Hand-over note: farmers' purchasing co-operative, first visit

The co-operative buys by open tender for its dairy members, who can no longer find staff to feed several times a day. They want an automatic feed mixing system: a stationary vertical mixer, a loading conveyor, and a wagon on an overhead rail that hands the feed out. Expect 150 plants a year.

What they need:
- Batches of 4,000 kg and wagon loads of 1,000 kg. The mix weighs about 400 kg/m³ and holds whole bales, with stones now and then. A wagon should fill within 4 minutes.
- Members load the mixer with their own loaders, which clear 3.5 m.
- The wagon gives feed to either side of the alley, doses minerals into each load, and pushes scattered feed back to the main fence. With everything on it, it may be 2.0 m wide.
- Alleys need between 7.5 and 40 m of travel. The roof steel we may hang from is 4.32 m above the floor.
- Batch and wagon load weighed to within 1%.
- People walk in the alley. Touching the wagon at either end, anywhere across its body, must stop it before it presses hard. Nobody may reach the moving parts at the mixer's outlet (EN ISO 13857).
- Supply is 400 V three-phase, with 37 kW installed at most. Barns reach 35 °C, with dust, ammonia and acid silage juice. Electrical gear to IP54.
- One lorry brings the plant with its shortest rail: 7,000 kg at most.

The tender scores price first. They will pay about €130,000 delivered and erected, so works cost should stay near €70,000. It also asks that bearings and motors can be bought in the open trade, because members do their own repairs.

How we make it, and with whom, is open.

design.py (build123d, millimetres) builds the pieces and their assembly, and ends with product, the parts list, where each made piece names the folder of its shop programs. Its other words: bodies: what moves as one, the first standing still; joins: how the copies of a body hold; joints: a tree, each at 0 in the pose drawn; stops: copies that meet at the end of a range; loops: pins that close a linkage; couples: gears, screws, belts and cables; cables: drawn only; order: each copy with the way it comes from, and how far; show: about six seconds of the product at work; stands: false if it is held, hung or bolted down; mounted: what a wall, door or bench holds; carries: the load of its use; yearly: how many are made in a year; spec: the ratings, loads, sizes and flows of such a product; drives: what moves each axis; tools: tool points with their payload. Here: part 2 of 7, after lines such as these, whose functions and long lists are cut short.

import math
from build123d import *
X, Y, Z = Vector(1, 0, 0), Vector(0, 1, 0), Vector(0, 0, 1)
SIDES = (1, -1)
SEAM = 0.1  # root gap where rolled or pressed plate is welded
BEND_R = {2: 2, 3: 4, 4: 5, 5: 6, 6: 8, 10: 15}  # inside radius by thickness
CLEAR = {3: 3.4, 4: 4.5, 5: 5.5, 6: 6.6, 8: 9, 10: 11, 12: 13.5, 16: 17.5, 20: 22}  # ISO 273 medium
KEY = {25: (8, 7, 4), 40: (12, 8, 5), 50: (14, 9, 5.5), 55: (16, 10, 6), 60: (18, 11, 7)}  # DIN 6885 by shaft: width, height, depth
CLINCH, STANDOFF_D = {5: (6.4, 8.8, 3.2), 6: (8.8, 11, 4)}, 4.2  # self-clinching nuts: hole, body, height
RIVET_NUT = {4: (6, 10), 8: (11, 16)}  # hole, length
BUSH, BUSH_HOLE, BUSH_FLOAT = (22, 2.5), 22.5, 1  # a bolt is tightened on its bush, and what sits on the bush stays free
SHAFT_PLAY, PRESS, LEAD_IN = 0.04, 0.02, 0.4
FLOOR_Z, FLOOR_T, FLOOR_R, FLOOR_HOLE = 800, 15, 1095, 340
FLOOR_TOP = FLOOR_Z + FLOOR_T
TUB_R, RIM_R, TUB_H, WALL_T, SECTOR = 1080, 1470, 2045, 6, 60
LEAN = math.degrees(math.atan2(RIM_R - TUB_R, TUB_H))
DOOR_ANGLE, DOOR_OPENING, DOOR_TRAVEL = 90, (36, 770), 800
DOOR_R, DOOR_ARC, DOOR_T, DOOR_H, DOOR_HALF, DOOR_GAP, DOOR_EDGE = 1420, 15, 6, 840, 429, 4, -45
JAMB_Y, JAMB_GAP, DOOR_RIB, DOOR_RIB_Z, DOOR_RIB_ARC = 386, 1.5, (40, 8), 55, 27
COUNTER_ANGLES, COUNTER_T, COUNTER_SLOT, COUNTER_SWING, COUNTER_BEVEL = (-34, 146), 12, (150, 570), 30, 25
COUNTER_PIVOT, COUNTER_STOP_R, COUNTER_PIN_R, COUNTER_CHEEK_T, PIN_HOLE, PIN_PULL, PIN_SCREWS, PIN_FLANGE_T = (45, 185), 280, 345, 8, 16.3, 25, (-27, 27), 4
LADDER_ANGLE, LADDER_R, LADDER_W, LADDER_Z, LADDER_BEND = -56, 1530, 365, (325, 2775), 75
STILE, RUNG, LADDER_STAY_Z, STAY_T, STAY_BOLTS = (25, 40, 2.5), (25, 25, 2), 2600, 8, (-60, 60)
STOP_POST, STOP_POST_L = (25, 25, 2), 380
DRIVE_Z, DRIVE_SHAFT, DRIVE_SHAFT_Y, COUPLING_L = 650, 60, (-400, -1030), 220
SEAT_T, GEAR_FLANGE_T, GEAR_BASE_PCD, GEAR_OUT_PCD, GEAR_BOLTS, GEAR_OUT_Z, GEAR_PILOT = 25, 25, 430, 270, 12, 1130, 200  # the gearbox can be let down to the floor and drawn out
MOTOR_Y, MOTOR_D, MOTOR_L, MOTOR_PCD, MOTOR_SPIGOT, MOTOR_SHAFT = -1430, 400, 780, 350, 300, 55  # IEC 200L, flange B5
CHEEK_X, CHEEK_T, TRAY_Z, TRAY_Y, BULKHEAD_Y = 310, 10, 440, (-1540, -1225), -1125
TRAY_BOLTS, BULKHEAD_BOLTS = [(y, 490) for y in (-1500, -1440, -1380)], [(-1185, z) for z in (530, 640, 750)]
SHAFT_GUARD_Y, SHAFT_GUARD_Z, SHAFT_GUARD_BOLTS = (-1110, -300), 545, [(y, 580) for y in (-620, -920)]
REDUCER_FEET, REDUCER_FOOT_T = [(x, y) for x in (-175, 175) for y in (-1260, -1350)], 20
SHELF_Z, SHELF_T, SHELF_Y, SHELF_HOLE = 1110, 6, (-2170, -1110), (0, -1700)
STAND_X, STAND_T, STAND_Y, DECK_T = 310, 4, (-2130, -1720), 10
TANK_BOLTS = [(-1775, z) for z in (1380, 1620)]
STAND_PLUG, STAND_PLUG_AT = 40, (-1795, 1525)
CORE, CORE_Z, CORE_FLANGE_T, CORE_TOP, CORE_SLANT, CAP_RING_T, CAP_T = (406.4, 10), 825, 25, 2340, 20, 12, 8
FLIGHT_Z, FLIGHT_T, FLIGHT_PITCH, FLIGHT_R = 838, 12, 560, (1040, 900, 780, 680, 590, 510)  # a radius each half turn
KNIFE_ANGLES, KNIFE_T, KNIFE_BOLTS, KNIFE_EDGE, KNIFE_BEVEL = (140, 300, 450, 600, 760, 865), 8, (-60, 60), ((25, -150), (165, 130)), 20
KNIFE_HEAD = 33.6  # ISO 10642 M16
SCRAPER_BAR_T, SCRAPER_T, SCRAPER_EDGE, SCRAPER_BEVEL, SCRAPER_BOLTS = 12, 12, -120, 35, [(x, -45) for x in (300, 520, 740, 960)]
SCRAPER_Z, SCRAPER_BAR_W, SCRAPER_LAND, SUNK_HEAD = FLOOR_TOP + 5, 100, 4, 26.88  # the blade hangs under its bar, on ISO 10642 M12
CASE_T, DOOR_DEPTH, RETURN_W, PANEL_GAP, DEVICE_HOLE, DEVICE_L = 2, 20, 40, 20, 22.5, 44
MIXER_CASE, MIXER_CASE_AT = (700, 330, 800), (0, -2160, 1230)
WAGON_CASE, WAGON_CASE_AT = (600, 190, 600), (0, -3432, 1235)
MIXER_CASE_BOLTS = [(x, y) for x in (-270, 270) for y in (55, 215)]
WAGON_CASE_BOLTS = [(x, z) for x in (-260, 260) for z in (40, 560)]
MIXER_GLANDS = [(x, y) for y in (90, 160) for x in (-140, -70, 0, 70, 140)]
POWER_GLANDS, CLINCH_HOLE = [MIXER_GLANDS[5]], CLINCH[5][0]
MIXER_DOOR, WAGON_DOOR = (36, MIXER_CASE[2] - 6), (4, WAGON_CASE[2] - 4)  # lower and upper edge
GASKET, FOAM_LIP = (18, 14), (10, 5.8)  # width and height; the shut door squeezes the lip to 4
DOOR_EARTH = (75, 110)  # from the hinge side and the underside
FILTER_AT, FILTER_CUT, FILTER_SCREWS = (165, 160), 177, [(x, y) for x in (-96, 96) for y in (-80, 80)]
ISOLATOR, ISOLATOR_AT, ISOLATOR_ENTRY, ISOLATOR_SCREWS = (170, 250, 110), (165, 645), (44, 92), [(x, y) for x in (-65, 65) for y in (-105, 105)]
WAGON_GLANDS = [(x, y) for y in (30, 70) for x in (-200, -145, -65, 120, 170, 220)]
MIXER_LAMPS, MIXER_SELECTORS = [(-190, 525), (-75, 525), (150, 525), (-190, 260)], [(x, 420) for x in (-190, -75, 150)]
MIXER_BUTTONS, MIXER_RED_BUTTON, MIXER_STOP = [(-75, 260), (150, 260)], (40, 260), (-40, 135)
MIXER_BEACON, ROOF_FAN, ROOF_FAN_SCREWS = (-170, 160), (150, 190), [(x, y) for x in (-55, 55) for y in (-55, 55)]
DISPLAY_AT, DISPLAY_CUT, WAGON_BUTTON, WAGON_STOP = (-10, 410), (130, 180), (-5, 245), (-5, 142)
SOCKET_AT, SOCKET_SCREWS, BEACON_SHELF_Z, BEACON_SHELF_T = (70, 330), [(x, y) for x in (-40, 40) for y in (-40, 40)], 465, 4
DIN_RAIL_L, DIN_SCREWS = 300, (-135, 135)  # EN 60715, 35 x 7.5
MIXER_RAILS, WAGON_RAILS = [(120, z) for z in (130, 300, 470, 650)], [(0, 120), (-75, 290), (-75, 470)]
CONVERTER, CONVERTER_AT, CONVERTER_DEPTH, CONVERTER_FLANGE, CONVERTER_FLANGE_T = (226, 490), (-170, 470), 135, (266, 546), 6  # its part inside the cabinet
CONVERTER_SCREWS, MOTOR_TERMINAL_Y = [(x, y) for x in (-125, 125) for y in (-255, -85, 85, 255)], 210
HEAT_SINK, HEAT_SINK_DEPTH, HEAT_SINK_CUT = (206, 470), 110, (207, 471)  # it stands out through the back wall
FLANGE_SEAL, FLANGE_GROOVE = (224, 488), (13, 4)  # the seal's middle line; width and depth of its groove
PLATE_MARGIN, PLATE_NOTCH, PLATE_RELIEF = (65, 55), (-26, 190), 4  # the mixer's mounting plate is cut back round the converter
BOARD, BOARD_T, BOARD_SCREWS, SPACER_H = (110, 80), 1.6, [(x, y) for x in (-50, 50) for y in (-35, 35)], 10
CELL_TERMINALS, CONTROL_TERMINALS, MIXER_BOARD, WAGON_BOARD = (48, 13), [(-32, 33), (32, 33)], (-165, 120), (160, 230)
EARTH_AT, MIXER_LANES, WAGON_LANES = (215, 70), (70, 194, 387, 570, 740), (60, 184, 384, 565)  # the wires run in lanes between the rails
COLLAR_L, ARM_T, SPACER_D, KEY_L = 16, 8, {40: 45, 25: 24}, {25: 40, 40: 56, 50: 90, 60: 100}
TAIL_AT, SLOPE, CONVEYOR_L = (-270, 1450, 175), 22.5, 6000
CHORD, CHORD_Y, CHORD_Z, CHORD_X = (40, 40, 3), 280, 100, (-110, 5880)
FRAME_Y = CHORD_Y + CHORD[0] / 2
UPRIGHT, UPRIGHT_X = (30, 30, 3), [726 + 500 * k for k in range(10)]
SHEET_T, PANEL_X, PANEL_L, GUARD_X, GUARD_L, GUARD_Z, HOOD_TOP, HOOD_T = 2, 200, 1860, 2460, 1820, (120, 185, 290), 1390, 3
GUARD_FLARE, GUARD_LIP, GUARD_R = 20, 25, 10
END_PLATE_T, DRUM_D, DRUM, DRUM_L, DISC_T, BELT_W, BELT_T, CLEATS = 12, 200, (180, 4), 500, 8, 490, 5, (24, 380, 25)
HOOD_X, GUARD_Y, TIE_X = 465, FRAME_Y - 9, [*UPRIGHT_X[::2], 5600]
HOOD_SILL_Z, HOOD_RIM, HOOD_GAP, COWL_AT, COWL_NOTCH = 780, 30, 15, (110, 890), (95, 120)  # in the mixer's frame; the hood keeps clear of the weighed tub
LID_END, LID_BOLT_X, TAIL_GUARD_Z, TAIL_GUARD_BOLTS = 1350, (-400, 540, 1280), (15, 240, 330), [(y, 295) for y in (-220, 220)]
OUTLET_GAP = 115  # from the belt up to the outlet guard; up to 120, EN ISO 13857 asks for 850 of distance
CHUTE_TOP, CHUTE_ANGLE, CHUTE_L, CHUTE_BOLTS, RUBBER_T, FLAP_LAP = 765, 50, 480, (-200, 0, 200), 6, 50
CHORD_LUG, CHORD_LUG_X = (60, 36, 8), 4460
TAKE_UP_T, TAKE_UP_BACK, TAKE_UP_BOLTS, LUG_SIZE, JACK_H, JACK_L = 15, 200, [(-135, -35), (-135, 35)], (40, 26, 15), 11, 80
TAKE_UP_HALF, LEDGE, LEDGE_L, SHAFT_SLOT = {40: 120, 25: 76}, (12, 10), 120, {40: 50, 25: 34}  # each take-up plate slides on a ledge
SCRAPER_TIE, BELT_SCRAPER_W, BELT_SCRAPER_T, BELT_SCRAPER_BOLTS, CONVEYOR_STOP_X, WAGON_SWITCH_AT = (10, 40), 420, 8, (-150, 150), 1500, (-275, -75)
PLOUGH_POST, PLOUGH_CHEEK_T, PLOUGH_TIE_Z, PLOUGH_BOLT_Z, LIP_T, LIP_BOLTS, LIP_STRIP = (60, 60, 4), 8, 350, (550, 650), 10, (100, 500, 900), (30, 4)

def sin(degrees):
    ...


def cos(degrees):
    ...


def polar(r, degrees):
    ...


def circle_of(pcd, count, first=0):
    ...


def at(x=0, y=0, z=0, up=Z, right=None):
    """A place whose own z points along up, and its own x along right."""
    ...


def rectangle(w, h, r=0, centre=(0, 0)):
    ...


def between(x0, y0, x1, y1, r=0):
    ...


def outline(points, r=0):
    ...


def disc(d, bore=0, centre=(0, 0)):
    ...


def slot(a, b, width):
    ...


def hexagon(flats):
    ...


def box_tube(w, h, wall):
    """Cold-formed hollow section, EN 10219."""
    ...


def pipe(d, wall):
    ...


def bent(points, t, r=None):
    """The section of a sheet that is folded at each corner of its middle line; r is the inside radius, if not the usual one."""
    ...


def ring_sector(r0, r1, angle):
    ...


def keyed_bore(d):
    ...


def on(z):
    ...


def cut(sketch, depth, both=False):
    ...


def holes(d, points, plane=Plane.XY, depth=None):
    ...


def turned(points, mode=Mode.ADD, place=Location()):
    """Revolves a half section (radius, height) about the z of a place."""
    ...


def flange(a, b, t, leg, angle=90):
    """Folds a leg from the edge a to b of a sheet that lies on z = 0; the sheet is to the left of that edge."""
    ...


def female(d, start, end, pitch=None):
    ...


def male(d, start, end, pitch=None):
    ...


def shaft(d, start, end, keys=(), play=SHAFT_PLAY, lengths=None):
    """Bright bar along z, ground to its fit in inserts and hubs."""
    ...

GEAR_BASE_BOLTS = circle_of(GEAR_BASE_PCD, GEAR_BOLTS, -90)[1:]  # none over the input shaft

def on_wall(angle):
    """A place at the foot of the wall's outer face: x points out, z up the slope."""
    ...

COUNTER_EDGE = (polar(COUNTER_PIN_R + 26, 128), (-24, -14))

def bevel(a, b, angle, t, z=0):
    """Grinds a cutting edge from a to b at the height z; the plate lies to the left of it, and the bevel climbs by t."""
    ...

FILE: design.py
def counter_knife_blank():
    """A sector about its pivot, with a slot for the stop's bush and three holes for the pin."""
    top = [polar(COUNTER_PIN_R + 26, a) for a in (84, 106, 128)]
    with BuildPart() as p:
        with BuildSketch():
            with BuildLine():
                ThreePointArc(*top)
                Polyline(top[2], COUNTER_EDGE[1], (-10, -28), (14, -28), (28, -10), top[0])
            make_face()
            SlotArc(Edge.make_three_point_arc(*(polar(COUNTER_STOP_R, 90 + a) for a in (0.05, COUNTER_SWING / 2, COUNTER_SWING - 0.05))), BUSH_HOLE, mode=Mode.SUBTRACT)
        extrude(amount=COUNTER_T)
        holes(BUSH_HOLE, [(0, 0)])
        holes(PIN_HOLE, [polar(COUNTER_PIN_R, 90 + k * COUNTER_SWING / 2) for k in range(3)])
    return p.part


def make_counter_knife():
    with BuildPart() as p:
        add(counter_knife_blank())
        for s in SIDES:
            bevel(*COUNTER_EDGE, s * COUNTER_BEVEL, COUNTER_T / 2, COUNTER_T / 2)
    return p.part


def make_index_bolt_housing():
    with BuildPart() as p:
        extrude(slot(*((0, y) for y in PIN_SCREWS), 30), PIN_FLANGE_T)
        extrude(disc(30), 55)
        turned([(0, 0), (8.05, 0), (8.05, 8), (12.05, 8), (12.05, 14 + PIN_PULL), (8.05, 14 + PIN_PULL), (8.05, 55), (0, 55)], Mode.SUBTRACT)
        holes(CLEAR[8], [(0, y) for y in PIN_SCREWS])
    return p.part


def make_index_bolt():
    with BuildPart() as p:
        turned([(0, 70), (8, 70), (8, 14), (12, 14), (12, 8), (8, 8), (8, -26), (6, -28), (0, -28)])
        extrude(Plane.YZ * disc(18, centre=(0, 70)), 36, both=True)
    return p.part


# ======================================================================== Mixer: auger

def make_lower_core():
    with BuildPart() as p:
        extrude(pipe(*CORE), GEAR_OUT_Z - CORE_Z)
    return p.part


def make_core_flange():
    with BuildPart() as p:
        extrude(disc(CORE[0] - 1, GEAR_PILOT + 0.6), CORE_FLANGE_T)
        holes(CLEAR[20], circle_of(GEAR_OUT_PCD, GEAR_BOLTS))
    return p.part


CAP_PLACE = Pos(0, 0, CORE_TOP) * Rot(0, CORE_SLANT, 0)
CAP_BOLTS = [(x / cos(CORE_SLANT), y) for x, y in circle_of(CORE[0] - 56, 4, 45)]


def make_upper_core():
    """Its top is cut aslant, so that bales slide off."""
    with BuildPart() as p:
        extrude(on(GEAR_OUT_Z + CORE_FLANGE_T) * pipe(*CORE), CORE_TOP)
        split(bisect_by=Plane(CAP_PLACE), keep=Keep.BOTTOM)
    return p.part


def oval(d):
    with BuildSketch() as s:
        Ellipse(d / 2 / cos(CORE_SLANT), d / 2)
    return s.sketch


def make_cap_ring():
    with BuildPart() as p:
        extrude(oval(CORE[0] + 10), CAP_RING_T)
        cut(oval(CORE[0] - 90), CAP_RING_T)
        holes(12, CAP_BOLTS)
    return p.part


def make_core_cap():
    with BuildPart() as p:
        extrude(oval(CORE[0] + 10), CAP_T)
        holes(CLEAR[12], CAP_BOLTS)
    return p.part


def flight_rim(angle):
    half = min(max(int(angle // 180), 0), len(FLIGHT_R) - 2)
    return FLIGHT_R[half] + (FLIGHT_R[half + 1] - FLIGHT_R[half]) * (angle / 180 - half)


def knife_seat(angle):
    """The middle of the flight under a knife: x points outward, z square to the flight."""
    r = flight_rim(angle) - 48
    rise = math.degrees(math.atan2(FLIGHT_PITCH, 2 * math.pi * r))
    return Rot(0, 0, angle) * Pos(r, 0, FLIGHT_Z + FLIGHT_PITCH * angle / 360) * Rot(rise, 0, 0)


KNIFE_SEATS = {a: Plane(knife_seat(a)) for a in KNIFE_ANGLES}


def flight_middle(r, angle):
    """A point of the screw surface; the die presses a flat seat for each knife."""

    def fade(distance, flat, gone):
        f = min(max((abs(distance) - flat) / (gone - flat), 0), 1)
        return 1 - f ** 3 * (10 - 15 * f + 6 * f * f)

    point = Vector(*polar(r, angle), FLIGHT_Z + FLIGHT_PITCH * angle / 360)
    for a, seat in KNIFE_SEATS.items():
        if abs(a - angle) < 70:
            off = point - seat.origin
            point -= Z * (off.dot(seat.z_dir) / seat.z_dir.Z * fade(off.dot(seat.x_dir), 70, 240) * fade(off.dot(seat.y_dir), 160, 380))
    return point


def flight_line(inner, outer, angle, side):
    """A radial line of the flight's upper or lower face."""
    points = []
    for r in (inner + (outer - inner) * k / 14 for k in range(15)):
        middle = flight_middle(r, angle)
        normal = (flight_middle(r + 0.1, angle) - middle).cross(flight_middle(r, angle + 0.01) - middle).normalized()
        points.append(middle + Z * (side * FLIGHT_T / 2 / normal.Z))
    return Edge.make_spline(points, parameters=[k / 14 for k in range(15)])


def flight(half):
    """Half a turn, tapering from one radius to the next."""
    sections = []
    for angle in (180 * half + 0.01 + 179.98 * k / 60 for k in range(61)):
        upper, lower = (flight_line(CORE[0] / 2 + SEAM / 2, flight_rim(angle), angle, side) for side in SIDES)
        sections.append(Face(Wire([upper, Edge.make_line(upper @ 1, lower @ 1), lower, Edge.make_line(lower @ 0, upper @ 0)])))
    with BuildPart() as p:
        loft(sections)
        with Locations([knife_seat(a) * Pos(0, y, FLIGHT_T / 2 + 3) for a in KNIFE_ANGLES if a // 180 == half for y in KNIFE_BOLTS]):
            CounterSinkHole(CLEAR[16] / 2, KNIFE_HEAD / 2 + 3, 30, 90)
    return p.part


def make_flight_1():
    return flight(0)


def make_flight_2():
    return flight(1)


def make_flight_3():
    return flight(2)


def make_flight_4():
    return flight(3)


def make_flight_5():
    return flight(4)


def auger_knife_blank():
    """Five teeth along an edge that is swept back."""
    a, b = (Vector(point) for point in KNIFE_EDGE)
    way, inward = (b - a) / 5, Z.cross((b - a).normalized())
    teeth = [point for k in range(5) for point in (a + way * k, a + way * (k + 0.12), a + way * (k + 0.45) + inward * 17)]
    with BuildPart() as p:
        with BuildSketch() as blade:
            Polygon(*((v.X, v.Y) for v in (*teeth, a + way * 4.9, b)), (125, 155), (-42, 115), (-42, a.Y), align=None)
            fillet([v for v in blade.vertices() if abs((Vector(v) - a).dot(inward) - 17) < 0.01], 6)
        extrude(amount=KNIFE_T)
        holes(CLEAR[16], [(0, y) for y in KNIFE_BOLTS])
    return p.part


def make_auger_knife():
    with BuildPart() as p:
        add(auger_knife_blank())
        bevel(*KNIFE_EDGE, KNIFE_BEVEL, KNIFE_T)
    return p.part


SCRAPER_LINE, SCRAPER_BAR_LINE = (((x, y), (FLIGHT_R[0] - 5, y)) for x, y in ((215, SCRAPER_EDGE), (100, -SCRAPER_BAR_W)))


def scraper_bar_blank():
    with BuildPart() as p:
        extrude(between(*SCRAPER_BAR_LINE[0], SCRAPER_BAR_LINE[1][0], 0), SCRAPER_BAR_T)
        cut(disc(CORE[0] + SEAM), SCRAPER_BAR_T)
        with Locations(on(SCRAPER_BAR_T)), Locations(*SCRAPER_BOLTS):
            CounterSinkHole(CLEAR[12] / 2, SUNK_HEAD / 2, counter_sink_angle=90)
    return p.part


def make_scraper_bar():
    """Its front carries the blade's ramp on to the flight."""
    with BuildPart() as p:
        add(scraper_bar_blank())
        bevel(*SCRAPER_BAR_LINE, SCRAPER_BEVEL, SCRAPER_BAR_T - SCRAPER_LAND, SCRAPER_LAND)
    return p.part


def scraper_blank():
    with BuildPart() as p:
        extrude(between(*SCRAPER_LINE[0], SCRAPER_LINE[1][0], -12), SCRAPER_T)
        holes(12, SCRAPER_BOLTS)
    return p.part


def make_scraper():
    with BuildPart() as p:
        add(scraper_blank())
        bevel(*SCRAPER_LINE, SCRAPER_BEVEL, SCRAPER_T - SCRAPER_LAND, SCRAPER_LAND)
    return p.part


# ======================================================================== Mixer: drive

GEAR_BASE_Z = FLOOR_Z - SEAT_T
ALONG_DRIVE = at(0, 0, DRIVE_Z, -Y, Z)  # z runs from the auger's axis to the motor, keys point up


def shaft_key(d, z0, z1):
    """The key that a bought shaft comes with."""
    width, height, depth = KEY[d]
    extrude(Plane.YZ.offset(d / 2 - depth) * slot((0, z0 + width / 2), (0, z1 - width / 2), width), height)


def make_planetary_gearbox_case():
    base, top = GEAR_BASE_Z - GEAR_FLANGE_T, GEAR_OUT_Z - 42
    with BuildPart() as p:
        turned([(0, 510), (120, 510), (160, 560), (160, base), (245, base), (245, GEAR_BASE_Z), (165.5, GEAR_BASE_Z), (165.5, 980), (150, 1000), (150, top - 40), (160, top - 30), (160, top), (0, top)])
        turned([(0, 100), (85, 100), (85, 240), (60, 285), (0, 285)], place=ALONG_DRIVE)
        turned([(0, 590), (60.05, 590), (60.05, 879.95), (95, 879.95), (95, 1040.05), (60.05, 1040.05), (60.05, top), (0, top)], Mode.SUBTRACT)
        turned([(0, 0), (30.05, 0), (30.05, 149.95), (45, 149.95), (45, 230.05), (30.05, 230.05), (30.05, 290), (0, 290)], Mode.SUBTRACT, ALONG_DRIVE)
        holes(CLEAR[20], GEAR_BASE_BOLTS, on(GEAR_BASE_Z), GEAR_FLANGE_T)
    return p.part


def make_planetary_gearbox_output():
    with BuildPart() as p:
        turned([(0, 600), (60, 600), (60, 880), (94.9, 880), (94.9, 1040), (60, 1040), (60, GEAR_OUT_Z - 40), (162, GEAR_OUT_Z - 40), (162, GEAR_OUT_Z),
                (GEAR_PILOT / 2, GEAR_OUT_Z), (GEAR_PILOT / 2, GEAR_OUT_Z + 10), (GEAR_PILOT / 2 - 2, GEAR_OUT_Z + 12), (0, GEAR_OUT_Z + 12)])
        holes(20, circle_of(GEAR_OUT_PCD, GEAR_BOLTS), on(GEAR_OUT_Z), 40)
    return p.part


def make_planetary_gearbox_input():
    end = -DRIVE_SHAFT_Y[0] - 4
    with BuildPart() as p:
        turned([(0, 61), (30, 61), (30, 150), (44.9, 150), (44.9, 230), (30, 230), (30, end - 1), (29, end), (0, end)])
        shaft_key(DRIVE_SHAFT, end - 5 - KEY_L[DRIVE_SHAFT], end - 5)
    return p.part


COUPLING_GRUBS, COUPLING_HUB_R = (-70, 70), 50
COUPLING_THREADS = [female(10, (0, COUPLING_HUB_R, z), (0, DRIVE_SHAFT / 2, z)) for z in COUPLING_GRUBS]


def coupling_body(sleeve):
    """Two keyed hubs, and between them the half section of a sleeve."""
    half, r = COUPLING_L / 2, COUPLING_HUB_R
    turned([(0, -half), (r, -half), *sleeve, (r, half), (0, half)])
    cut(keyed_bore(DRIVE_SHAFT), half, both=True)
    holes(10, [(0, z) for z in COUPLING_GRUBS], Plane.XZ.offset(-r), 25)


def make_shaft_coupling():
    with BuildPart() as p:
        coupling_body([(COUPLING_HUB_R, -52), (65, -48), (65, 48), (COUPLING_HUB_R, 52)])
    return p.part


def make_shear_bolt_coupling():
    """Its two flanges are joined by one bolt, which shears when a bale or a stone jams the auger."""
    with BuildPart() as p:
        coupling_body([(COUPLING_HUB_R, -52), (58, -48), (58, -14), (85, -14), (85, 14), (58, 14), (58, 48), (COUPLING_HUB_R, 52)])
        extrude(Pos(72, 0) * hexagon(13), 21, both=True)
    return p.part


DRIVE_SHAFT_L = DRIVE_SHAFT_Y[0] - DRIVE_SHAFT_Y[1]
DRIVE_SHAFT_KEYS = (56, DRIVE_SHAFT_L - 56)


def make_drive_shaft():
    return shaft(DRIVE_SHAFT, 0, DRIVE_SHAFT_L, DRIVE_SHAFT_KEYS)


def make_shaft_guard():
    x, z, (front, back) = CHEEK_X - SHEET_T / 2, SHAFT_GUARD_Z, SHAFT_GUARD_Y
    with BuildPart() as p:
        extrude(Plane.XZ.offset(-back) * bent([(-x, z + 165), (-x, z), (x, z), (x, z + 165)], SHEET_T), back - front)
        holes(CLINCH_HOLE, SHAFT_GUARD_BOLTS, Plane.YZ)
    return p.part


def make_drive_bulkhead():
    x, y = CHEEK_X - CHEEK_T / 2, BULKHEAD_Y - CHEEK_T / 2
    with BuildPart() as p:
        extrude(on(470) * bent([(-x, y - 85), (-x, y), (x, y), (x, y - 85)], CHEEK_T), 360)
        holes(150, [(0, DRIVE_Z)], Plane.XZ.offset(-y), 20)
        holes(10, BULKHEAD_BOLTS, Plane.YZ)
    return p.part


def make_reducer_tray():
    x, z = CHEEK_X - CHEEK_T / 2, TRAY_Z - CHEEK_T / 2
    with BuildPart() as p:
        extrude(Plane.XZ.offset(-TRAY_Y[1]) * bent([(-x, z + 85), (-x, z), (x, z), (x, z + 85)], CHEEK_T), TRAY_Y[1] - TRAY_Y[0])
        holes(CLEAR[16], REDUCER_FEET, on(z), 20)
        holes(10, TRAY_BOLTS, Plane.YZ)
    return p.part


MOTOR_BOLTS = circle_of(MOTOR_PCD, 4, 45)


def make_reducer_case():
    """About the drive's axis, with z = 0 at the motor's flange and the output toward -z."""
    feet = [(z + MOTOR_Y, x) for x, z in ((x, -y) for x, y in REDUCER_FEET)]
    under = TRAY_Z - DRIVE_Z
    with BuildPart() as p:
        turned([(0, -285), (70, -285), (100, -250), (100, -205), (138, -195), (138, -70), (130, -60), (130, -20), (MOTOR_D / 2, -20), (MOTOR_D / 2, 0), (0, 0)])
        extrude(Plane.YZ.offset(under) * between(-205, -195, 205, -55, 10), REDUCER_FOOT_T)
        extrude(Plane.YZ.offset(under) * between(-85, -185, 85, -70, 10), 110)
        turned([(0, 0), (MOTOR_SPIGOT / 2 + 0.03, 0), (MOTOR_SPIGOT / 2 + 0.03, -6), (42.05, -6), (42.05, -39.95), (60, -39.95), (60, -100.05), (42.05, -100.05), (42.05, -169.95),
                (60, -169.95), (60, -240.05), (30.05, -240.05), (30.05, -290), (0, -290)], Mode.SUBTRACT)
        holes(CLEAR[16], MOTOR_BOLTS, depth=20)
        holes(CLEAR[16], [(x, z) for z, x in feet], Plane.YZ.offset(under), REDUCER_FOOT_T)
    return p.part


def make_reducer_input():
    with BuildPart() as p:
        turned([(0, -10), (42, -10), (42, -40), (59.9, -40), (59.9, -100), (42, -100), (42, -140), (0, -140)])
        cut(keyed_bore(MOTOR_SHAFT), -115)
    return p.part


def make_reducer_output():
    end = MOTOR_Y - DRIVE_SHAFT_Y[1] + 4
    with BuildPart() as p:
        turned([(0, -141), (40, -141), (40, -170), (59.9, -170), (59.9, -240), (30, -240), (30, end + 1), (29, end), (0, end)])
        shaft_key(DRIVE_SHAFT, end + 5, end + 5 + KEY_L[DRIVE_SHAFT])
    return p.part


def make_auger_motor_stator():
    """Flange, finned frame, fan cover and terminal box; x points up."""
    r = MOTOR_D / 2
    with BuildPart() as p:
        turned([(0, -5), (MOTOR_SPIGOT / 2, -5), (MOTOR_SPIGOT / 2, 0), (r, 0), (r, 20), (140, 20), (140, 50), (168, 80), (168, 400), (r, 400), (r, MOTOR_L), (0, MOTOR_L)])
        fillet(p.edges().group_by(Axis.Z)[-1], 65)
        with BuildSketch(on(80)), PolarLocations(178, 32, 5.6):
            Rectangle(28, 7)
        extrude(amount=320)
        extrude(Plane.YZ.offset(150) * between(-95, 130, 95, 350, 15), 75)
        extrude(Plane.YZ.offset(225) * between(-125, 100, 125, 380, 20), 65)
        turned([(0, -5), (30.05, -5), (30.05, 129.95), (106, 129.95), (106, 430.05), (30.05, 430.05), (30.05, 620), (170, 620), (170, 720), (125, MOTOR_L - 6), (0, MOTOR_L - 6)], Mode.SUBTRACT)
        with BuildSketch(on(MOTOR_L)), PolarLocations(82, 24):
            SlotOverall(78, 9)
        extrude(amount=-10, mode=Mode.SUBTRACT)
        holes(18.5, MOTOR_BOLTS, depth=21)
    return p.part


def make_auger_motor_rotor():
    with BuildPart() as p:
        turned([(0, -110), (MOTOR_SHAFT / 2 - 1, -110), (MOTOR_SHAFT / 2, -109), (MOTOR_SHAFT / 2, 0), (30, 0), (30, 130), (105, 130), (105, 430), (30, 430), (30, 700), (150, 700), (150, 725), (110, MOTOR_L - 14), (0, MOTOR_L - 14)])
        shaft_key(MOTOR_SHAFT, -104, -14)
    return p.part


def make_oil_tank():
    with BuildPart() as p:
        extrude(rectangle(50, TANK_BOLTS[1][1] - TANK_BOLTS[0][1] + 30, 8), 4)
        turned([(0, -95), (30, -95), (42, -80), (42, 70), (18, 85), (18, 100), (0, 100)], place=at(0, 0, 44, Y))
        holes(CLEAR[8], [(0, s * (TANK_BOLTS[1][1] - TANK_BOLTS[0][1]) / 2) for s in SIDES])
    return p.part


# ======================================================================== Mixer: shelf, ladder and stop button

def make_shelf():
    x, z, (front, back) = CHEEK_X + CHEEK_T + SHELF_T / 2, SHELF_Z - SHELF_T / 2, SHELF_Y
    with BuildPart() as p:
        extrude(Plane.XZ.offset(-back) * bent([(-x, 790), (-x, z), (x, z), (x, 790)], SHELF_T), back - front)
        cut(Plane.YZ * outline([(front, 1005), (back - 190, 790), (front, 790)]), 2 * x, both=True)
        cut(on(z) * disc(2 * TUB_R + 126), SHELF_T, both=True)
        holes(110, [SHELF_HOLE], on(z), 10)
    return p.part


DECK_Z, CASE_BACK = MIXER_CASE_AT[2] - DECK_T, MIXER_CASE_AT[1] + MIXER_CASE[1]


def make_cabinet_stand():
    """A plinth whose two sides rise behind the cabinet."""
    x, (front, back), top = STAND_X - STAND_T / 2, STAND_Y, MIXER_CASE_AT[2] + MIXER_CASE[2] - 10
    with BuildPart() as p:
        extrude(on(SHELF_Z) * bent([(-x, back), (-x, front), (x, front), (x, back)], STAND_T), top - SHELF_Z)
        cut(Plane.YZ * between(front - 10, DECK_Z, CASE_BACK + 2, top), 2 * x, both=True)
        cut(Plane.YZ * outline([(back, 1660), (back, top), (CASE_BACK + 25, top)]), 2 * x, both=True)
        holes(CLEAR[8], TANK_BOLTS, Plane.YZ.offset(-x), 10)
        holes(STAND_PLUG, [STAND_PLUG_AT], Plane.YZ.offset(x), 10)
    return p.part


def make_stand_plug():
    r = STAND_PLUG / 2
    with BuildPart() as p:
        turned([(0, 10), (r - 4, 9), (r + 4, 4), (r + 5, 0), (r, 0), (r, -STAND_T), (r + 0.6, -STAND_T), (r - 2, -STAND_T - 5), (0, -STAND_T - 5)])
    return p.part


def make_cabinet_deck():
    with BuildPart() as p:
        extrude(between(-STAND_X - 5, STAND_Y[0] - MIXER_CASE_AT[1] - 7, STAND_X + 5, MIXER_CASE[1], 6), DECK_T)
        cut(between(-200, 55, 200, 280, 20), DECK_T)
        holes(8, MIXER_CASE_BOLTS)
    return p.part

LADDER_PATH = [(s * LADDER_W / 2, z) for s, z in ((-1, LADDER_Z[0]), (-1, LADDER_Z[1]), (1, LADDER_Z[1]), (1, LADDER_Z[0]))]


def make_ladder_hoop():
    with BuildPart() as p:
        with BuildLine() as path:
            FilletPolyline(*LADDER_PATH, radius=LADDER_BEND)
        sweep(at(*LADDER_PATH[0], 0, Y) * box_tube(*STILE), path.line)
        holes(CLEAR[8], [(LADDER_STAY_Z, 0)], Plane.YZ)
    return p.part


def make_rung():
    with BuildPart() as p:
        extrude(box_tube(*RUNG), (LADDER_W - STILE[0] - SEAM) / 2, both=True)
        holes(CLEAR[6], [(0, s * (LADDER_W / 2 - 30)) for s in SIDES], Plane.XZ.offset(-RUNG[1] / 2), 5)  # vents for the zinc bath
    return p.part


def make_drilled_rung():
    with BuildPart() as p:
        add(make_rung())
        holes(CLEAR[8], [(0, y) for y in STAY_BOLTS], Plane.XZ)
    return p.part


def make_lower_ladder_stay():
    with BuildPart() as p:
        extrude(between(FLOOR_R - 70, -90, LADDER_R + 20, 90, 8), STAY_T)
        holes(CLEAR[8], [(LADDER_R, y) for y in STAY_BOLTS])
    return p.part


STAY_Y = (LADDER_W - STILE[0] - STAY_T) / 2


def make_upper_ladder_stay():
    foot = [(math.sqrt((TUB_R + (z - FLOOR_TOP) * sin(LEAN) / cos(LEAN)) ** 2 - (STAY_Y - STAY_T / 2) ** 2), z) for z in (LADDER_STAY_Z + 25, LADDER_STAY_Z - 25)]
    with BuildPart() as p:
        extrude(outline([*foot, (LADDER_R + 18, LADDER_STAY_Z - 18), (LADDER_R + 18, LADDER_STAY_Z + 18)]), STAY_T / 2, both=True)
        holes(CLEAR[8], [(LADDER_R, LADDER_STAY_Z)])
    return p.part


STOP_BOX_SCREWS, STOP_ENTRIES = (STOP_POST_L - 22, STOP_POST_L - 2), (-13, 13)


def make_stop_post():
    with BuildPart() as p:
        extrude(box_tube(*STOP_POST), STOP_POST_L + 15)
        holes(RIVET_NUT[4][0], [(0, z) for z in STOP_BOX_SCREWS], Plane.YZ.offset(STOP_POST[0] / 2), 5)
    return p.part


def make_stop_button_box():
    with BuildPart() as p:
        extrude(rectangle(78, 82, 10), 50)
        extrude(between(-14, -75, 14, 0, 5), 4)
        holes(22, [(0, 0)], on(50), 46)
        for x in STOP_ENTRIES:
            cut(Plane.XZ.offset(-6) * disc(8, centre=(x, 17.5)), 47)
        holes(CLEAR[4], [(0, z - STOP_POST_L - 46) for z in STOP_BOX_SCREWS], depth=5)
    return p.part


# ======================================================================== Cabinets

def cabinet_shell(w, d, h):
    """Back and sides in one, with returns for the door to close on."""
    x, t = (w - CASE_T) / 2, CASE_T / 2
    extrude(on(CASE_T) * bent([(RETURN_W - w / 2, t), (-x, t), (-x, d - t), (x, d - t), (x, t), (w / 2 - RETURN_W, t)], CASE_T), h - 2 * CASE_T)


def cabinet_cap(w, d, _, lip=44):
    edge, x = CASE_T + BEND_R[CASE_T], w / 2 - RETURN_W - 0.5
    extrude(between(-w / 2, edge, w / 2, d, 3), CASE_T)
    flange((-x, edge), (x, edge), CASE_T, lip)


def door_pan(w, low, high):
    """The door's face, seen from the front, with its four rims."""
    edge = CASE_T + BEND_R[CASE_T]
    corners = [Vector(x, y) for x, y in ((16 + edge - w / 2, low + edge), (w / 2 - 16 - edge, low + edge), (w / 2 - 16 - edge, high - edge), (16 + edge - w / 2, high - edge))]
    extrude(outline([(c.X, c.Y) for c in corners]), CASE_T)
    for a, b in zip(corners, corners[1:] + corners[:1]):
        step = (b - a).normalized() * 2
        flange(a + step, b - step, CASE_T, DOOR_DEPTH - edge - 1, -90)
    holes(5, [door_earth(w)])


def door_earth(w):
    return w / 2 - DOOR_EARTH[0], DOOR_EARTH[1]


def door_gasket(w, low, high, section, z=0):
    """Runs round inside the door's rim, at its free height."""
    x, middle, (wide, deep) = w / 2 - 20, GASKET[0] / 2, section
    outer, inner = (between(d - x, low + 4 + d, x - d, high - 4 - d, GASKET[0] + 2 - d) for d in (middle - wide / 2, middle + wide / 2))
    with BuildPart() as p:
        extrude(on(-z) * outer, -deep)
        cut(on(-z) * inner, -deep)
    return p.part


def latch_at(case):
    return 62 - case[0] / 2, case[2] / 2


def plate_nuts(rails):
    return [(x + s, z) for x, z in rails for s in DIN_SCREWS]


PLATE_LEG = PANEL_GAP - 2 * CASE_T - BEND_R[CASE_T]


def mounting_plate(w, _, h):
    x, corners = w / 2 - PLATE_MARGIN[0], (PLATE_MARGIN[1], h - PLATE_MARGIN[1])
    extrude(between(-x, corners[0], x, corners[1]), CASE_T)
    for s in SIDES:
        flange((s * x, corners[s < 0]), (s * x, corners[s > 0]), CASE_T, PLATE_LEG, -90)
    holes(5, [EARTH_AT])


def shifted(points, origin):
    return [(x + origin[0], y + origin[1]) for x, y in points]


def make_mixer_cabinet_shell():
    with BuildPart() as p:
        cabinet_shell(*MIXER_CASE)
        left = Plane.YZ.offset(-MIXER_CASE[0] / 2)
        cut(left * rectangle(FILTER_CUT, FILTER_CUT, 3, FILTER_AT), CASE_T)
        holes(CLEAR[4], shifted(FILTER_SCREWS, FILTER_AT), left, 5)
        holes(CLEAR[5], shifted(ISOLATOR_SCREWS, ISOLATOR_AT), left, 5)
        holes(ISOLATOR_ENTRY[0], shifted([(0, ISOLATOR_ENTRY[1])], ISOLATOR_AT), left, 5)
        back = Plane.XZ.offset(-MIXER_CASE[1])
        cut(back * rectangle(*HEAT_SINK_CUT, 3, CONVERTER_AT), CASE_T)
        holes(CLINCH_HOLE, shifted(CONVERTER_SCREWS, CONVERTER_AT), back, 5)
    return p.part


def make_mixer_cabinet_floor():
    with BuildPart() as p:
        cabinet_cap(*MIXER_CASE, MIXER_DOOR[0] + GASKET[0] + 4)
        holes(20.5, MIXER_GLANDS)
        holes(32.5, POWER_GLANDS)
        holes(CLEAR[8], MIXER_CASE_BOLTS)
    return p.part


def make_mixer_cabinet_roof():
    """Drawn upside down."""
    with BuildPart() as p:
        cabinet_cap(*MIXER_CASE)
        for d, points in ((DEVICE_HOLE, [MIXER_BEACON]), (110, [ROOF_FAN]), (CLEAR[4], shifted(ROOF_FAN_SCREWS, ROOF_FAN))):
            holes(d, [(-x, y) for x, y in points])
    return p.part


def make_cabinet_side_panel():
    with BuildPart() as p:
        extrude(rectangle(MIXER_CASE[1] - 45, MIXER_CASE[2] - 55, 4), CASE_T)
    return p.part


def make_vented_side_panel():
    middle, switch = ((y - MIXER_CASE[1] / 2, MIXER_CASE[2] / 2 - z) for y, z in (FILTER_AT, ISOLATOR_AT))
    with BuildPart() as p:
        add(make_cabinet_side_panel())
        cut(rectangle(FILTER_CUT, FILTER_CUT, 3, middle), CASE_T)
        holes(CLEAR[4], shifted(FILTER_SCREWS, middle))
        holes(CLEAR[5], shifted(ISOLATOR_SCREWS, switch))
        holes(ISOLATOR_ENTRY[0], shifted([(0, -ISOLATOR_ENTRY[1])], switch))
    return p.part


def make_inlet_filter():
    with BuildPart() as p:
        extrude(rectangle(204, 204, 6), 12)
        extrude(rectangle(FILTER_CUT - 1, FILTER_CUT - 1, 3), -20)
        with BuildSketch(on(12)), GridLocations(0, 16, 1, 10):
            Rectangle(160, 10)
        extrude(amount=-32, mode=Mode.SUBTRACT)
        holes(4, FILTER_SCREWS, depth=8)
    return p.part


def make_isolator():
    """The supply comes in through the gland underneath and leaves through the sleeve in its back, so that the whole cabinet is dead when it is off."""
    w, h, d = ISOLATOR
    with BuildPart() as p:
        extrude(rectangle(w, h, 12), d)
        extrude(at(0, -h / 2, d / 2, -Y) * hexagon(46), 30)
        extrude(disc(ISOLATOR_ENTRY[0] - 1, centre=(0, ISOLATOR_ENTRY[1])), -8)
        holes(ISOLATOR_ENTRY[0] - 6, [(0, ISOLATOR_ENTRY[1])], on(-8), 40)
        holes(5, ISOLATOR_SCREWS, depth=10)
    return p.part


def make_isolator_handle():
    with BuildPart() as p:
        extrude(on(ISOLATOR[2]) * disc(64), 10)
        extrude(on(ISOLATOR[2] + 10) * rectangle(16, 64, 6), 22)
        holes(8, [(y, ISOLATOR[2] + 21) for y in (-18, 0, 18)], Plane.YZ)  # for padlocks
    return p.part


def make_mixer_cabinet_door():
    with BuildPart() as p:
        door_pan(MIXER_CASE[0], *MIXER_DOOR)
        holes(DEVICE_HOLE, [*MIXER_LAMPS, *MIXER_SELECTORS, *MIXER_BUTTONS, MIXER_RED_BUTTON, MIXER_STOP, latch_at(MIXER_CASE)])
    return p.part


def make_mixer_mounting_plate():
    """A third leg beside the converter carries the plate's edge, and stiffens the back wall along its opening."""
    (w, _, h), (x, z) = MIXER_CASE, PLATE_NOTCH
    with BuildPart() as p:
        mounting_plate(*MIXER_CASE)
        cut(between(-w / 2, z, x, h), PANEL_GAP, both=True)
        cut(slot((x - PLATE_RELIEF, z + PLATE_RELIEF / 2), (x + CASE_T, z + PLATE_RELIEF / 2), PLATE_RELIEF), CASE_T)
        flange((x, h - PLATE_MARGIN[1]), (x, z + PLATE_RELIEF), CASE_T, PLATE_LEG, -90)
        holes(CLINCH_HOLE, plate_nuts(MIXER_RAILS))
        holes(STANDOFF_D, shifted(BOARD_SCREWS, MIXER_BOARD))
    return p.part


def make_wagon_cabinet_shell():
    w, d, _ = WAGON_CASE
    with BuildPart() as p:
        cabinet_shell(*WAGON_CASE)
        holes(CLEAR[8], WAGON_CASE_BOLTS, Plane.XZ.offset(-d), 5)
        holes(30, [SOCKET_AT], Plane.YZ.offset(-w / 2), 5)
        holes(CLINCH_HOLE, shifted(SOCKET_SCREWS, SOCKET_AT), Plane.YZ.offset(-w / 2), 5)
    return p.part


def make_wagon_cabinet_floor():
    with BuildPart() as p:
        cabinet_cap(*WAGON_CASE)
        holes(20.5, WAGON_GLANDS)
    return p.part


def make_wagon_cabinet_roof():
    with BuildPart() as p:
        cabinet_cap(*WAGON_CASE)
    return p.part


DISPLAY_SCREWS = [(x * (DISPLAY_CUT[0] / 2 + 7), y * 70) for x in SIDES for y in SIDES]


def make_wagon_cabinet_door():
    with BuildPart() as p:
        door_pan(WAGON_CASE[0], *WAGON_DOOR)
        holes(DEVICE_HOLE, [WAGON_BUTTON, WAGON_STOP, latch_at(WAGON_CASE)])
        cut(rectangle(*DISPLAY_CUT, 2, DISPLAY_AT), CASE_T)
        holes(CLEAR[3], shifted(DISPLAY_SCREWS, DISPLAY_AT))
    return p.part


def make_wagon_mounting_plate():
    with BuildPart() as p:
        mounting_plate(*WAGON_CASE)
        holes(CLINCH_HOLE, plate_nuts(WAGON_RAILS))
        holes(STANDOFF_D, shifted(BOARD_SCREWS, WAGON_BOARD))
    return p.part


def make_beacon_bracket():
    edge = BEACON_SHELF_T + BEND_R[BEACON_SHELF_T]
    with BuildPart() as p:
        extrude(between(-72, -30, -edge, 30), BEACON_SHELF_T)
        flange((-edge, -30), (-edge, 30), BEACON_SHELF_T, 30, -90)
        holes(DEVICE_HOLE, [(-42, 0)])
    return p.part


DOOR_SWING = 182


def wedge(r0, r1, start, end):
    return Rot(0, 0, (start + end) / 2) * ring_sector(r0, r1, end - start)


def make_hinge_pin_half():
    with BuildPart() as p:
        turned([(0, -35), (4, -35), (7.5, -30), (7.5, 0), (4, 0), (4, 22), (3, 23), (0, 23)])
        extrude(on(-30) * between(-4, 0, 4, 8), 30)
    return p.part


def make_hinge_socket_half():
    with BuildPart() as p:
        turned([(4.04, 0), (7.5, 0), (7.5, 30), (4, 35), (0, 35), (0, 24), (4.04, 24)])
        extrude(on(5) * between(-8, -4, -5, 4), 25)
    return p.part


DEVICE_THREAD = [male(22, (0, 0, 0), (0, 0, -14), 1)]
LATCH_CAM_Z = -DOOR_DEPTH - CASE_T


def make_latch_housing():
    with BuildPart() as p:
        turned([(7.05, 6), (12, 6), (15, 0), (11, 0), (11, -16), (5.05, -16), (5.05, -3), (7.05, -3)])
        extrude(on(-18) * wedge(5.05, 8, 0, 180), 2)
    return p.part


def make_latch_spindle():
    with BuildPart() as p:
        turned([(0, 2), (7, 2), (7, -3), (5, -3), (5, -18.05), (8, -18.05), (8, LATCH_CAM_Z), (0, LATCH_CAM_Z)])
        extrude(on(-18.05) * wedge(5, 8, 180, 270), 2)
        extrude(on(2) * rectangle(9, 2.5), 3)
        extrude(on(LATCH_CAM_Z) * rectangle(6.5, 6.5), -3.9)
        holes(4, [(0, 0)], on(LATCH_CAM_Z - 4), 13)
    return p.part


def make_latch_tongue():
    with BuildPart() as p:
        blade = slot((-29, 0), (2, 0), 18)
        extrude(on(-4) * blade, 1.6)
        extrude(on(-2.4) * blade, 2.4, taper=60)
        cut(rectangle(6.7, 6.7), -4)
    return p.part


def panel_device(head):
    """A 22.5 mm panel device: its head as a half section, its threaded neck and its contact block."""
    with BuildPart() as p:
        turned([*head, (11, 0), (11, -14), (10, -14), (10, -DEVICE_L), (0, -DEVICE_L)])
    return p.part


BUTTON_HEAD = [(0, 12), (11, 12), (11, 10), (14, 10), (15, 0)]


def make_selector_switch():
    with BuildPart() as p:
        add(panel_device([(0, 10), (15, 10), (17, 0)]))
        extrude(on(10) * rectangle(8, 32, 3), 16)
    return p.part


def make_stop_collar():
    with BuildPart() as p:
        extrude(disc(90, DEVICE_HOLE), 2)
    return p.part


def ring_nut(d):
    with BuildPart() as p:
        extrude(hexagon(d + 5), 6)
        Hole(d / 2)
    return p.part


def cable_gland(d):
    with BuildPart() as p:
        extrude(hexagon(d + 5), 6)
        turned([(0, -10), (d / 2, -10), (d / 2, 6), (d / 2 + 1.5, 8), (d / 2 + 1.5, 24), (d / 2 - 1.5, 30), (0, 30)])
        Hole(d / 2 - 3.3)
    return p.part


def clinch_nut(d):
    hole, body, high = CLINCH[d]
    with BuildPart() as p:
        turned([(d / 2, -1.4), (hole / 2 + PRESS, -1.4), (hole / 2 + PRESS, 0), (body / 2, 0), (body / 2, high), (d / 2, high)])
    return p.part


def make_earth_stud():
    with BuildPart() as p:
        turned([(0, 0), (2.5, 0), (2.5, 11.4), (1.9, 12), (0, 12)])
    return p.part


def make_beacon_base():
    with BuildPart() as p:
        turned([(0, 95), (24, 95), (24, 0), (11, 0), (11, -14), (0, -14)])
    return p.part


def make_beacon_lens():
    with BuildPart() as p:
        turned([(0, 95), (25, 95), (25, 160), (20, 168), (0, 168)])
    return p.part


def make_roof_fan():
    with BuildPart() as p:
        extrude(rectangle(135, 135, 12), 45)
        extrude(on(45) * rectangle(200, 200, 25), 55)
        cut(disc(105), 85)
        for z in (56, 70):
            for size in ((220, 90), (90, 220)):
                cut(on(z) * rectangle(*size), 7)
        holes(4, ROOF_FAN_SCREWS, depth=10)
    return p.part


def make_display():
    with BuildPart() as p:
        extrude(rectangle(DISPLAY_CUT[0] + 26, DISPLAY_CUT[1] + 22, 8), 9)
        extrude(rectangle(DISPLAY_CUT[0] - 1, DISPLAY_CUT[1] - 1, 3), -34)
        cut(on(9) * rectangle(96, 126), -3)
        holes(3, DISPLAY_SCREWS, depth=6)
    return p.part


def make_display_screen():
    with BuildPart() as p:
        extrude(on(6) * rectangle(96, 126), 2)
    return p.part


def make_supply_inlet():
    with BuildPart() as p:
        extrude(rectangle(94, 94, 8), 5)
        extrude(Plane.YZ * outline([(42, 4), (42, 40), (10, 82), (-42, 60), (-42, 4)], 5), 33, both=True)
        turned([(0, 0), (30, 0), (30, 70), (24, 78), (22, 125), (12, 135), (0, 135)], place=at(0, -10, 48, Vector(0, -1, 0.08)))
        cut(disc(26), 35)
        holes(CLEAR[5], SOCKET_SCREWS, depth=6)
    return p.part


def make_din_rail():
    half = [(13.5, 0), (13.5, 6.5), (17.5, 6.5), (17.5, 7.5), (12.5, 7.5), (12.5, 1)]
    with BuildPart() as p:
        extrude(Plane.YZ * outline(half + [(-y, z) for y, z in half[::-1]]), DIN_RAIL_L / 2, both=True)
        holes(CLEAR[5], [(x, 0) for x in DIN_SCREWS])
    return p.part


MODULES = {"Main switch": (81, 90, 75), "Circuit breaker": (54, 85, 72), "Contactor": (55, 115, 128), "Power supply": (60, 124, 125), "Controller": (90, 100, 78),
           "Safety relay": (23, 100, 115), "Door driver": (36, 90, 70), "Small converter": (56, 140, 128), "Terminal strip": (230, 56, 48)}


def module(name):
    """Switchgear that clips on a top-hat rail, with a row of terminals above and below."""
    w, h, d = MODULES[name]
    half = [(17, 4), (h / 2, 4), (h / 2, 0.7 * d), (0.28 * h, 0.7 * d), (0.28 * h, d)]
    clip = [(17.55, 7.5), (17.55, 6.45), (17, 6.45)]
    with BuildPart() as p:
        extrude(Plane.YZ * outline(clip + half + [(-y, z) for y, z in (clip + half)[::-1]]), w / 2, both=True)
        count = max(w // 17, 1)
        holes(6, [((k + 0.5) * w / count - w / 2, s * 0.39 * h) for k in range(count) for s in SIDES], on(0.7 * d), 8)
    return p.part


def seal_band(width):
    """A band along the middle line of the converter's seal."""
    with BuildSketch() as s:
        for grow, mode in ((width, Mode.ADD), (-width, Mode.SUBTRACT)):
            RectangleRounded(FLANGE_SEAL[0] + grow, FLANGE_SEAL[1] + grow, 10 + grow / 2, mode=mode)
    return s.sketch


def make_auger_converter():
    """Its flange seats on the back wall. The heat sink stands outside, and two fans in its foot blow barn air up between the fins."""
    foot = Plane.XZ.offset(HEAT_SINK[1] / 2)
    with BuildPart() as p:
        extrude(rectangle(*HEAT_SINK, 4), -HEAT_SINK_DEPTH)
        chamfer(p.faces().sort_by(Axis.Z)[0].edges(), 2)
        with BuildSketch(foot.offset(-40)), Locations((0, -HEAT_SINK_DEPTH / 2)), GridLocations(12, 0, 16, 1):
            Rectangle(8, HEAT_SINK_DEPTH - 20)
        extrude(amount=-HEAT_SINK[1], mode=Mode.SUBTRACT)
        holes(88, [(s * HEAT_SINK[0] / 4, -HEAT_SINK_DEPTH / 2) for s in SIDES], foot, 42)  # the fans' wheels and guards are left out
        extrude(rectangle(*CONVERTER_FLANGE, 6), CONVERTER_FLANGE_T)
        extrude(rectangle(*CONVERTER, 10), CONVERTER_DEPTH)
        cut(seal_band(FLANGE_GROOVE[0]), FLANGE_GROOVE[1])
        extrude(on(CONVERTER_DEPTH) * rectangle(80, 130, 8, (0, 130)), 12)
        for k in range(8):
            cut(on(CONVERTER_DEPTH) * rectangle(170, 8, 0, (0, -200 + 20 * k)), -4)
        holes(CLEAR[5], CONVERTER_SCREWS)
    return p.part


def make_converter_gasket():
    """Lies in the flange's groove, at its free height; the back wall squeezes it flush."""
    with BuildPart() as p:
        extrude(on(FLANGE_GROOVE[1]) * seal_band(FOAM_LIP[0]), -FOAM_LIP[1])
    return p.part


def make_weighing_board():
    with BuildPart() as p:
        extrude(rectangle(*BOARD), BOARD_T)
        holes(3.2, BOARD_SCREWS)
    return p.part


def make_board_standoff():
    with BuildPart() as p:
        extrude(disc(STANDOFF_D, 3), CASE_T + SPACER_H)
    return p.part


# ======================================================================== Conveyor

SLOPE_PLACE = Pos(*TAIL_AT) * Rot(0, -SLOPE, 0)
PANEL_Y = FRAME_Y - CHORD[0]
FRAME_Z = CHORD_Z + CHORD[1] / 2


def uphill(x, z):
    """A point of the mixer's frame, as measured along the slope and square to it."""
    point = (SLOPE_PLACE.inverse() * Pos(x, 0, z)).position
    return point.X, point.Z


def make_chord():
    with BuildPart() as p:
        extrude(box_tube(*CHORD), CHORD_X[1] - CHORD_X[0])
    return p.part


def make_upright():
    with BuildPart() as p:
        extrude(box_tube(*UPRIGHT), CHORD_Z - CHORD[1] / 2, both=True)
    return p.part


def make_side_panel():
    """Its lip carries the edge of the belt's return run."""
    y, lip = PANEL_Y - SHEET_T / 2, -DRUM_D / 2 - BELT_T - 0.5 - SHEET_T / 2
    with BuildPart() as p:
        extrude(Plane.YZ * bent([(y, FRAME_Z - 8), (y, lip), (y - 45, lip)], SHEET_T), PANEL_L / 2 - 0.3, both=True)
    return p.part


def make_slider_bed():
    y, z = PANEL_Y - 1.5 * SHEET_T, DRUM_D / 2 - 0.5 - SHEET_T / 2
    with BuildPart() as p:
        extrude(Plane.YZ * bent([(-y, z - 40), (-y, z), (y, z), (y, z - 40)], SHEET_T), PANEL_L / 2 - 0.3, both=True)
    return p.part


def make_frame_tie():
    with BuildPart() as p:
        extrude(box_tube(*CHORD), PANEL_Y - SHEET_T, both=True)
    return p.part


def make_scraper_tie():
    with BuildPart() as p:
        extrude(rectangle(*SCRAPER_TIE), PANEL_Y - SHEET_T, both=True)
        holes(8, [(0, y) for y in BELT_SCRAPER_BOLTS], Plane.YZ)
    return p.part


def make_belt_scraper():
    """Wipes the inside of the return run ahead of the tail drum."""
    with BuildPart() as p:
        extrude(between(-BELT_SCRAPER_W / 2, 1 - DRUM_D / 2, BELT_SCRAPER_W / 2, CHORD[1] / 2, 5), BELT_SCRAPER_T)
        holes(CLEAR[8], [(y, 0) for y in BELT_SCRAPER_BOLTS])
    return p.part


def make_trough_guard():
    low, knee, high = GUARD_Z
    out = GUARD_Y + (high - knee) * sin(GUARD_FLARE) / cos(GUARD_FLARE)
    with BuildPart() as p:
        extrude(Plane.YZ * bent([(GUARD_Y, low), (GUARD_Y, knee), (out, high), (out + GUARD_LIP, high)], SHEET_T, GUARD_R), GUARD_L / 2 - 0.3, both=True)
    return p.part


HOOD_END = [(GUARD_X, FRAME_Z), (GUARD_X, (HOOD_TOP - TAIL_AT[2] - GUARD_X * sin(SLOPE)) / cos(SLOPE))]
HOOD_HEEL = [uphill(-HOOD_X, 255), (CHORD_X[0] + 10, FRAME_Z)]
HOOD_HALF, LID_Z = GUARD_Y - HOOD_T / 2, HOOD_TOP + HOOD_T + BEND_R[HOOD_T]
RIM_BOLT_Y, LID_HALF = GUARD_Y + 22, HOOD_HALF + HOOD_T + BEND_R[HOOD_T] + HOOD_RIM


def by_door(x, s):
    """A point so far out from the tub's wall and so far up it, as y from the conveyor's middle and z."""
    return TUB_R + x * cos(LEAN) + s * sin(LEAN) - TAIL_AT[1], FLOOR_TOP - x * sin(LEAN) + s * cos(LEAN)


COWL_Y = by_door(*COWL_AT)[0]
COWL_BOLTS = [(x, COWL_Y + 22) for x in (-400, 400)]
RIM_BOLTS = {1: [(x, RIM_BOLT_Y) for x in LID_BOLT_X], -1: [(x, -RIM_BOLT_Y) for x in LID_BOLT_X if x > HOOD_X]}


def hood_wall(side, rest):
    """An upright wall of the inlet hood, with a rim along its level top."""
    top = uphill(-side * HOOD_X, HOOD_TOP)
    with BuildPart() as p:
        extrude(outline([*HOOD_HEEL, *HOOD_END, top, *rest]), HOOD_T)
        flange(HOOD_END[1], top, HOOD_T, HOOD_RIM, -side * 90)
        holes(RIVET_NUT[8][0], [(x, y - side * GUARD_Y - HOOD_T / 2) for x, y in RIM_BOLTS[side]], Plane(Rot(-90, 0, 0) * SLOPE_PLACE.inverse() * Pos(0, TAIL_AT[1], LID_Z)), 10)
    return p.part


def make_near_hood_wall():
    return hood_wall(-1, [uphill(s * HOOD_X, HOOD_SILL_Z) for s in SIDES])


def make_far_hood_wall():
    return hood_wall(1, [])


def gable():
    """The part of a hood's end that closes the cowl and reaches in past the door's guide."""
    top, front = COWL_AT[1] + HOOD_T / 2, COWL_Y + HOOD_T / 2
    corner = (front, by_door(COWL_AT[0] + HOOD_T / 2, top)[1])
    return [(front, LID_Z), corner, by_door(DOOR_EDGE, top), by_door(DOOR_EDGE, 0), (by_door(DOOR_EDGE, 0)[0], HOOD_SILL_Z), (-HOOD_HALF, HOOD_SILL_Z)]


def make_hood_back():
    with BuildPart() as p:
        extrude(outline([(-HOOD_HALF, 260), (HOOD_HALF, 260), (HOOD_HALF, LID_Z), *gable()]), HOOD_T)
        holes(RIVET_NUT[8][0], TAIL_GUARD_BOLTS)
    return p.part


def make_hood_cheek():
    with BuildPart() as p:
        extrude(outline([(-HOOD_HALF, HOOD_TOP - 150), (COWL_Y + HOOD_T / 2, HOOD_TOP), *gable()]), HOOD_T)
    return p.part


def make_hood_cowl():
    """Covers the top of the door's opening; its edge follows the door, and the actuator passes through its notch."""
    z, across = LID_Z - HOOD_T / 2, Plane(Pos(0, -TAIL_AT[1]) * on_wall(DOOR_ANGLE)).offset(COWL_AT[1])
    with BuildPart() as p:
        extrude(Plane.YZ * bent([by_door(DOOR_EDGE, COWL_AT[1]), by_door(*COWL_AT), (COWL_Y, z), (COWL_Y + HOOD_RIM + 10, z)], HOOD_T), HOOD_X - HOOD_T, both=True)
        cut(across * disc(2 * (DOOR_R + DOOR_T + HOOD_GAP), centre=(DOOR_GAP - DOOR_R, 0)), 10, both=True)
        cut(across * between(0, -COWL_NOTCH[1] / 2, COWL_NOTCH[0], COWL_NOTCH[1] / 2, 10), 10, both=True)
        for s in SIDES:
            cut(across * between(-100, s * (JAMB_Y - HOOD_GAP), HOOD_GAP - 8, s * 500), 10, both=True)
        holes(RIVET_NUT[8][0], COWL_BOLTS, on(z), 10)
    return p.part


def make_hood_lid():
    """A fixed guard: it keeps an arm a metre away from the auger and the door."""
    y = COWL_Y + HOOD_T / 2 + 5
    with BuildPart() as p:
        extrude(outline([(-HOOD_X, y), (HOOD_X + 3, y), (HOOD_X + 3, -LID_HALF), (LID_END, -LID_HALF), (LID_END, LID_HALF), (-HOOD_X, LID_HALF)], 4), SHEET_T)
        holes(CLEAR[8], RIM_BOLTS[1] + RIM_BOLTS[-1] + COWL_BOLTS)
    return p.part


def make_outlet_guard():
    """Closes the hood under the lid's end, and leaves room only for the feed on the belt."""
    low = TAIL_AT[2] + (DRUM_D / 2 + BELT_T + OUTLET_GAP + (LID_END - TAIL_AT[0]) * sin(SLOPE)) / cos(SLOPE)
    with BuildPart() as p:
        extrude(between(-HOOD_HALF, low, HOOD_HALF, HOOD_TOP), HOOD_T)
    return p.part


def make_hood_chute():
    """Leads the feed forward on to the belt, over the tail drum."""
    with BuildPart() as p:
        extrude(between(0, -HOOD_HALF, CHUTE_L, HOOD_HALF), -HOOD_T)
        holes(RIVET_NUT[8][0], [(CHUTE_L - FLAP_LAP / 2, y) for y in CHUTE_BOLTS])
    return p.part


def make_chute_flap():
    """Lies on the belt between the chords; the cleats lift it."""
    half = [(-FLAP_LAP, HOOD_HALF - 2), (36, HOOD_HALF - 2), (36, PANEL_Y - 5), (56, PANEL_Y - 5)]
    with BuildPart() as p:
        extrude(outline(half + [(x, -y) for x, y in half[::-1]]), RUBBER_T)
        holes(CLEAR[8], [(-FLAP_LAP / 2, y) for y in CHUTE_BOLTS])
    return p.part


def make_flap_strip():
    with BuildPart() as p:
        extrude(rectangle(*LIP_STRIP), HOOD_HALF - 15, both=True)
        holes(CLEAR[8], [(0, z) for z in CHUTE_BOLTS], Plane.XZ)
    return p.part


def make_tail_guard():
    """Closes the hood behind the tail drum, down to the floor; its wings reach in between the tail plates."""
    (low, shoulder, top), y = TAIL_GUARD_Z, FRAME_Y - 1 - SHEET_T - BEND_R[SHEET_T]
    ends = Plane(at(-HOOD_X - SHEET_T, TAIL_AT[1], 0, X).inverse() * SLOPE_PLACE * at(CHORD_X[0] - 10, 0, 0, X))
    with BuildPart() as p:
        extrude(between(-y, low, y, top), SHEET_T)
        flange((y, low), (y, shoulder), SHEET_T, 150)
        flange((-y, shoulder), (-y, low), SHEET_T, 150)
        split(bisect_by=ends, keep=Keep.BOTTOM)
        holes(CLEAR[8], TAIL_GUARD_BOLTS)
    return p.part


def make_chord_lug():
    w, h, t = CHORD_LUG
    with BuildPart() as p:
        extrude(outline([(-w / 2, 0), (w / 2, 0), (w / 4, h), (-w / 4, h)], 3), t)
        holes(CLEAR[12], [(0, h / 2)])
    return p.part


def make_tail_plate():
    """Stands on the floor; the drum's shaft slides in its open slot."""
    heel, toe = (uphill(TAIL_AT[0] + x, 0) for x in (-85, 75))
    with BuildPart() as p:
        extrude(outline([(heel[0], FRAME_Z), heel, toe, (60, -FRAME_Z), (290, -FRAME_Z), (290, FRAME_Z)]), END_PLATE_T / 2, both=True)
        cut(slot((-200, 0), (20, 0), SHAFT_SLOT[40]), END_PLATE_T, both=True)
        holes(12, [(-x, z) for x, z in TAKE_UP_BOLTS])
    return p.part
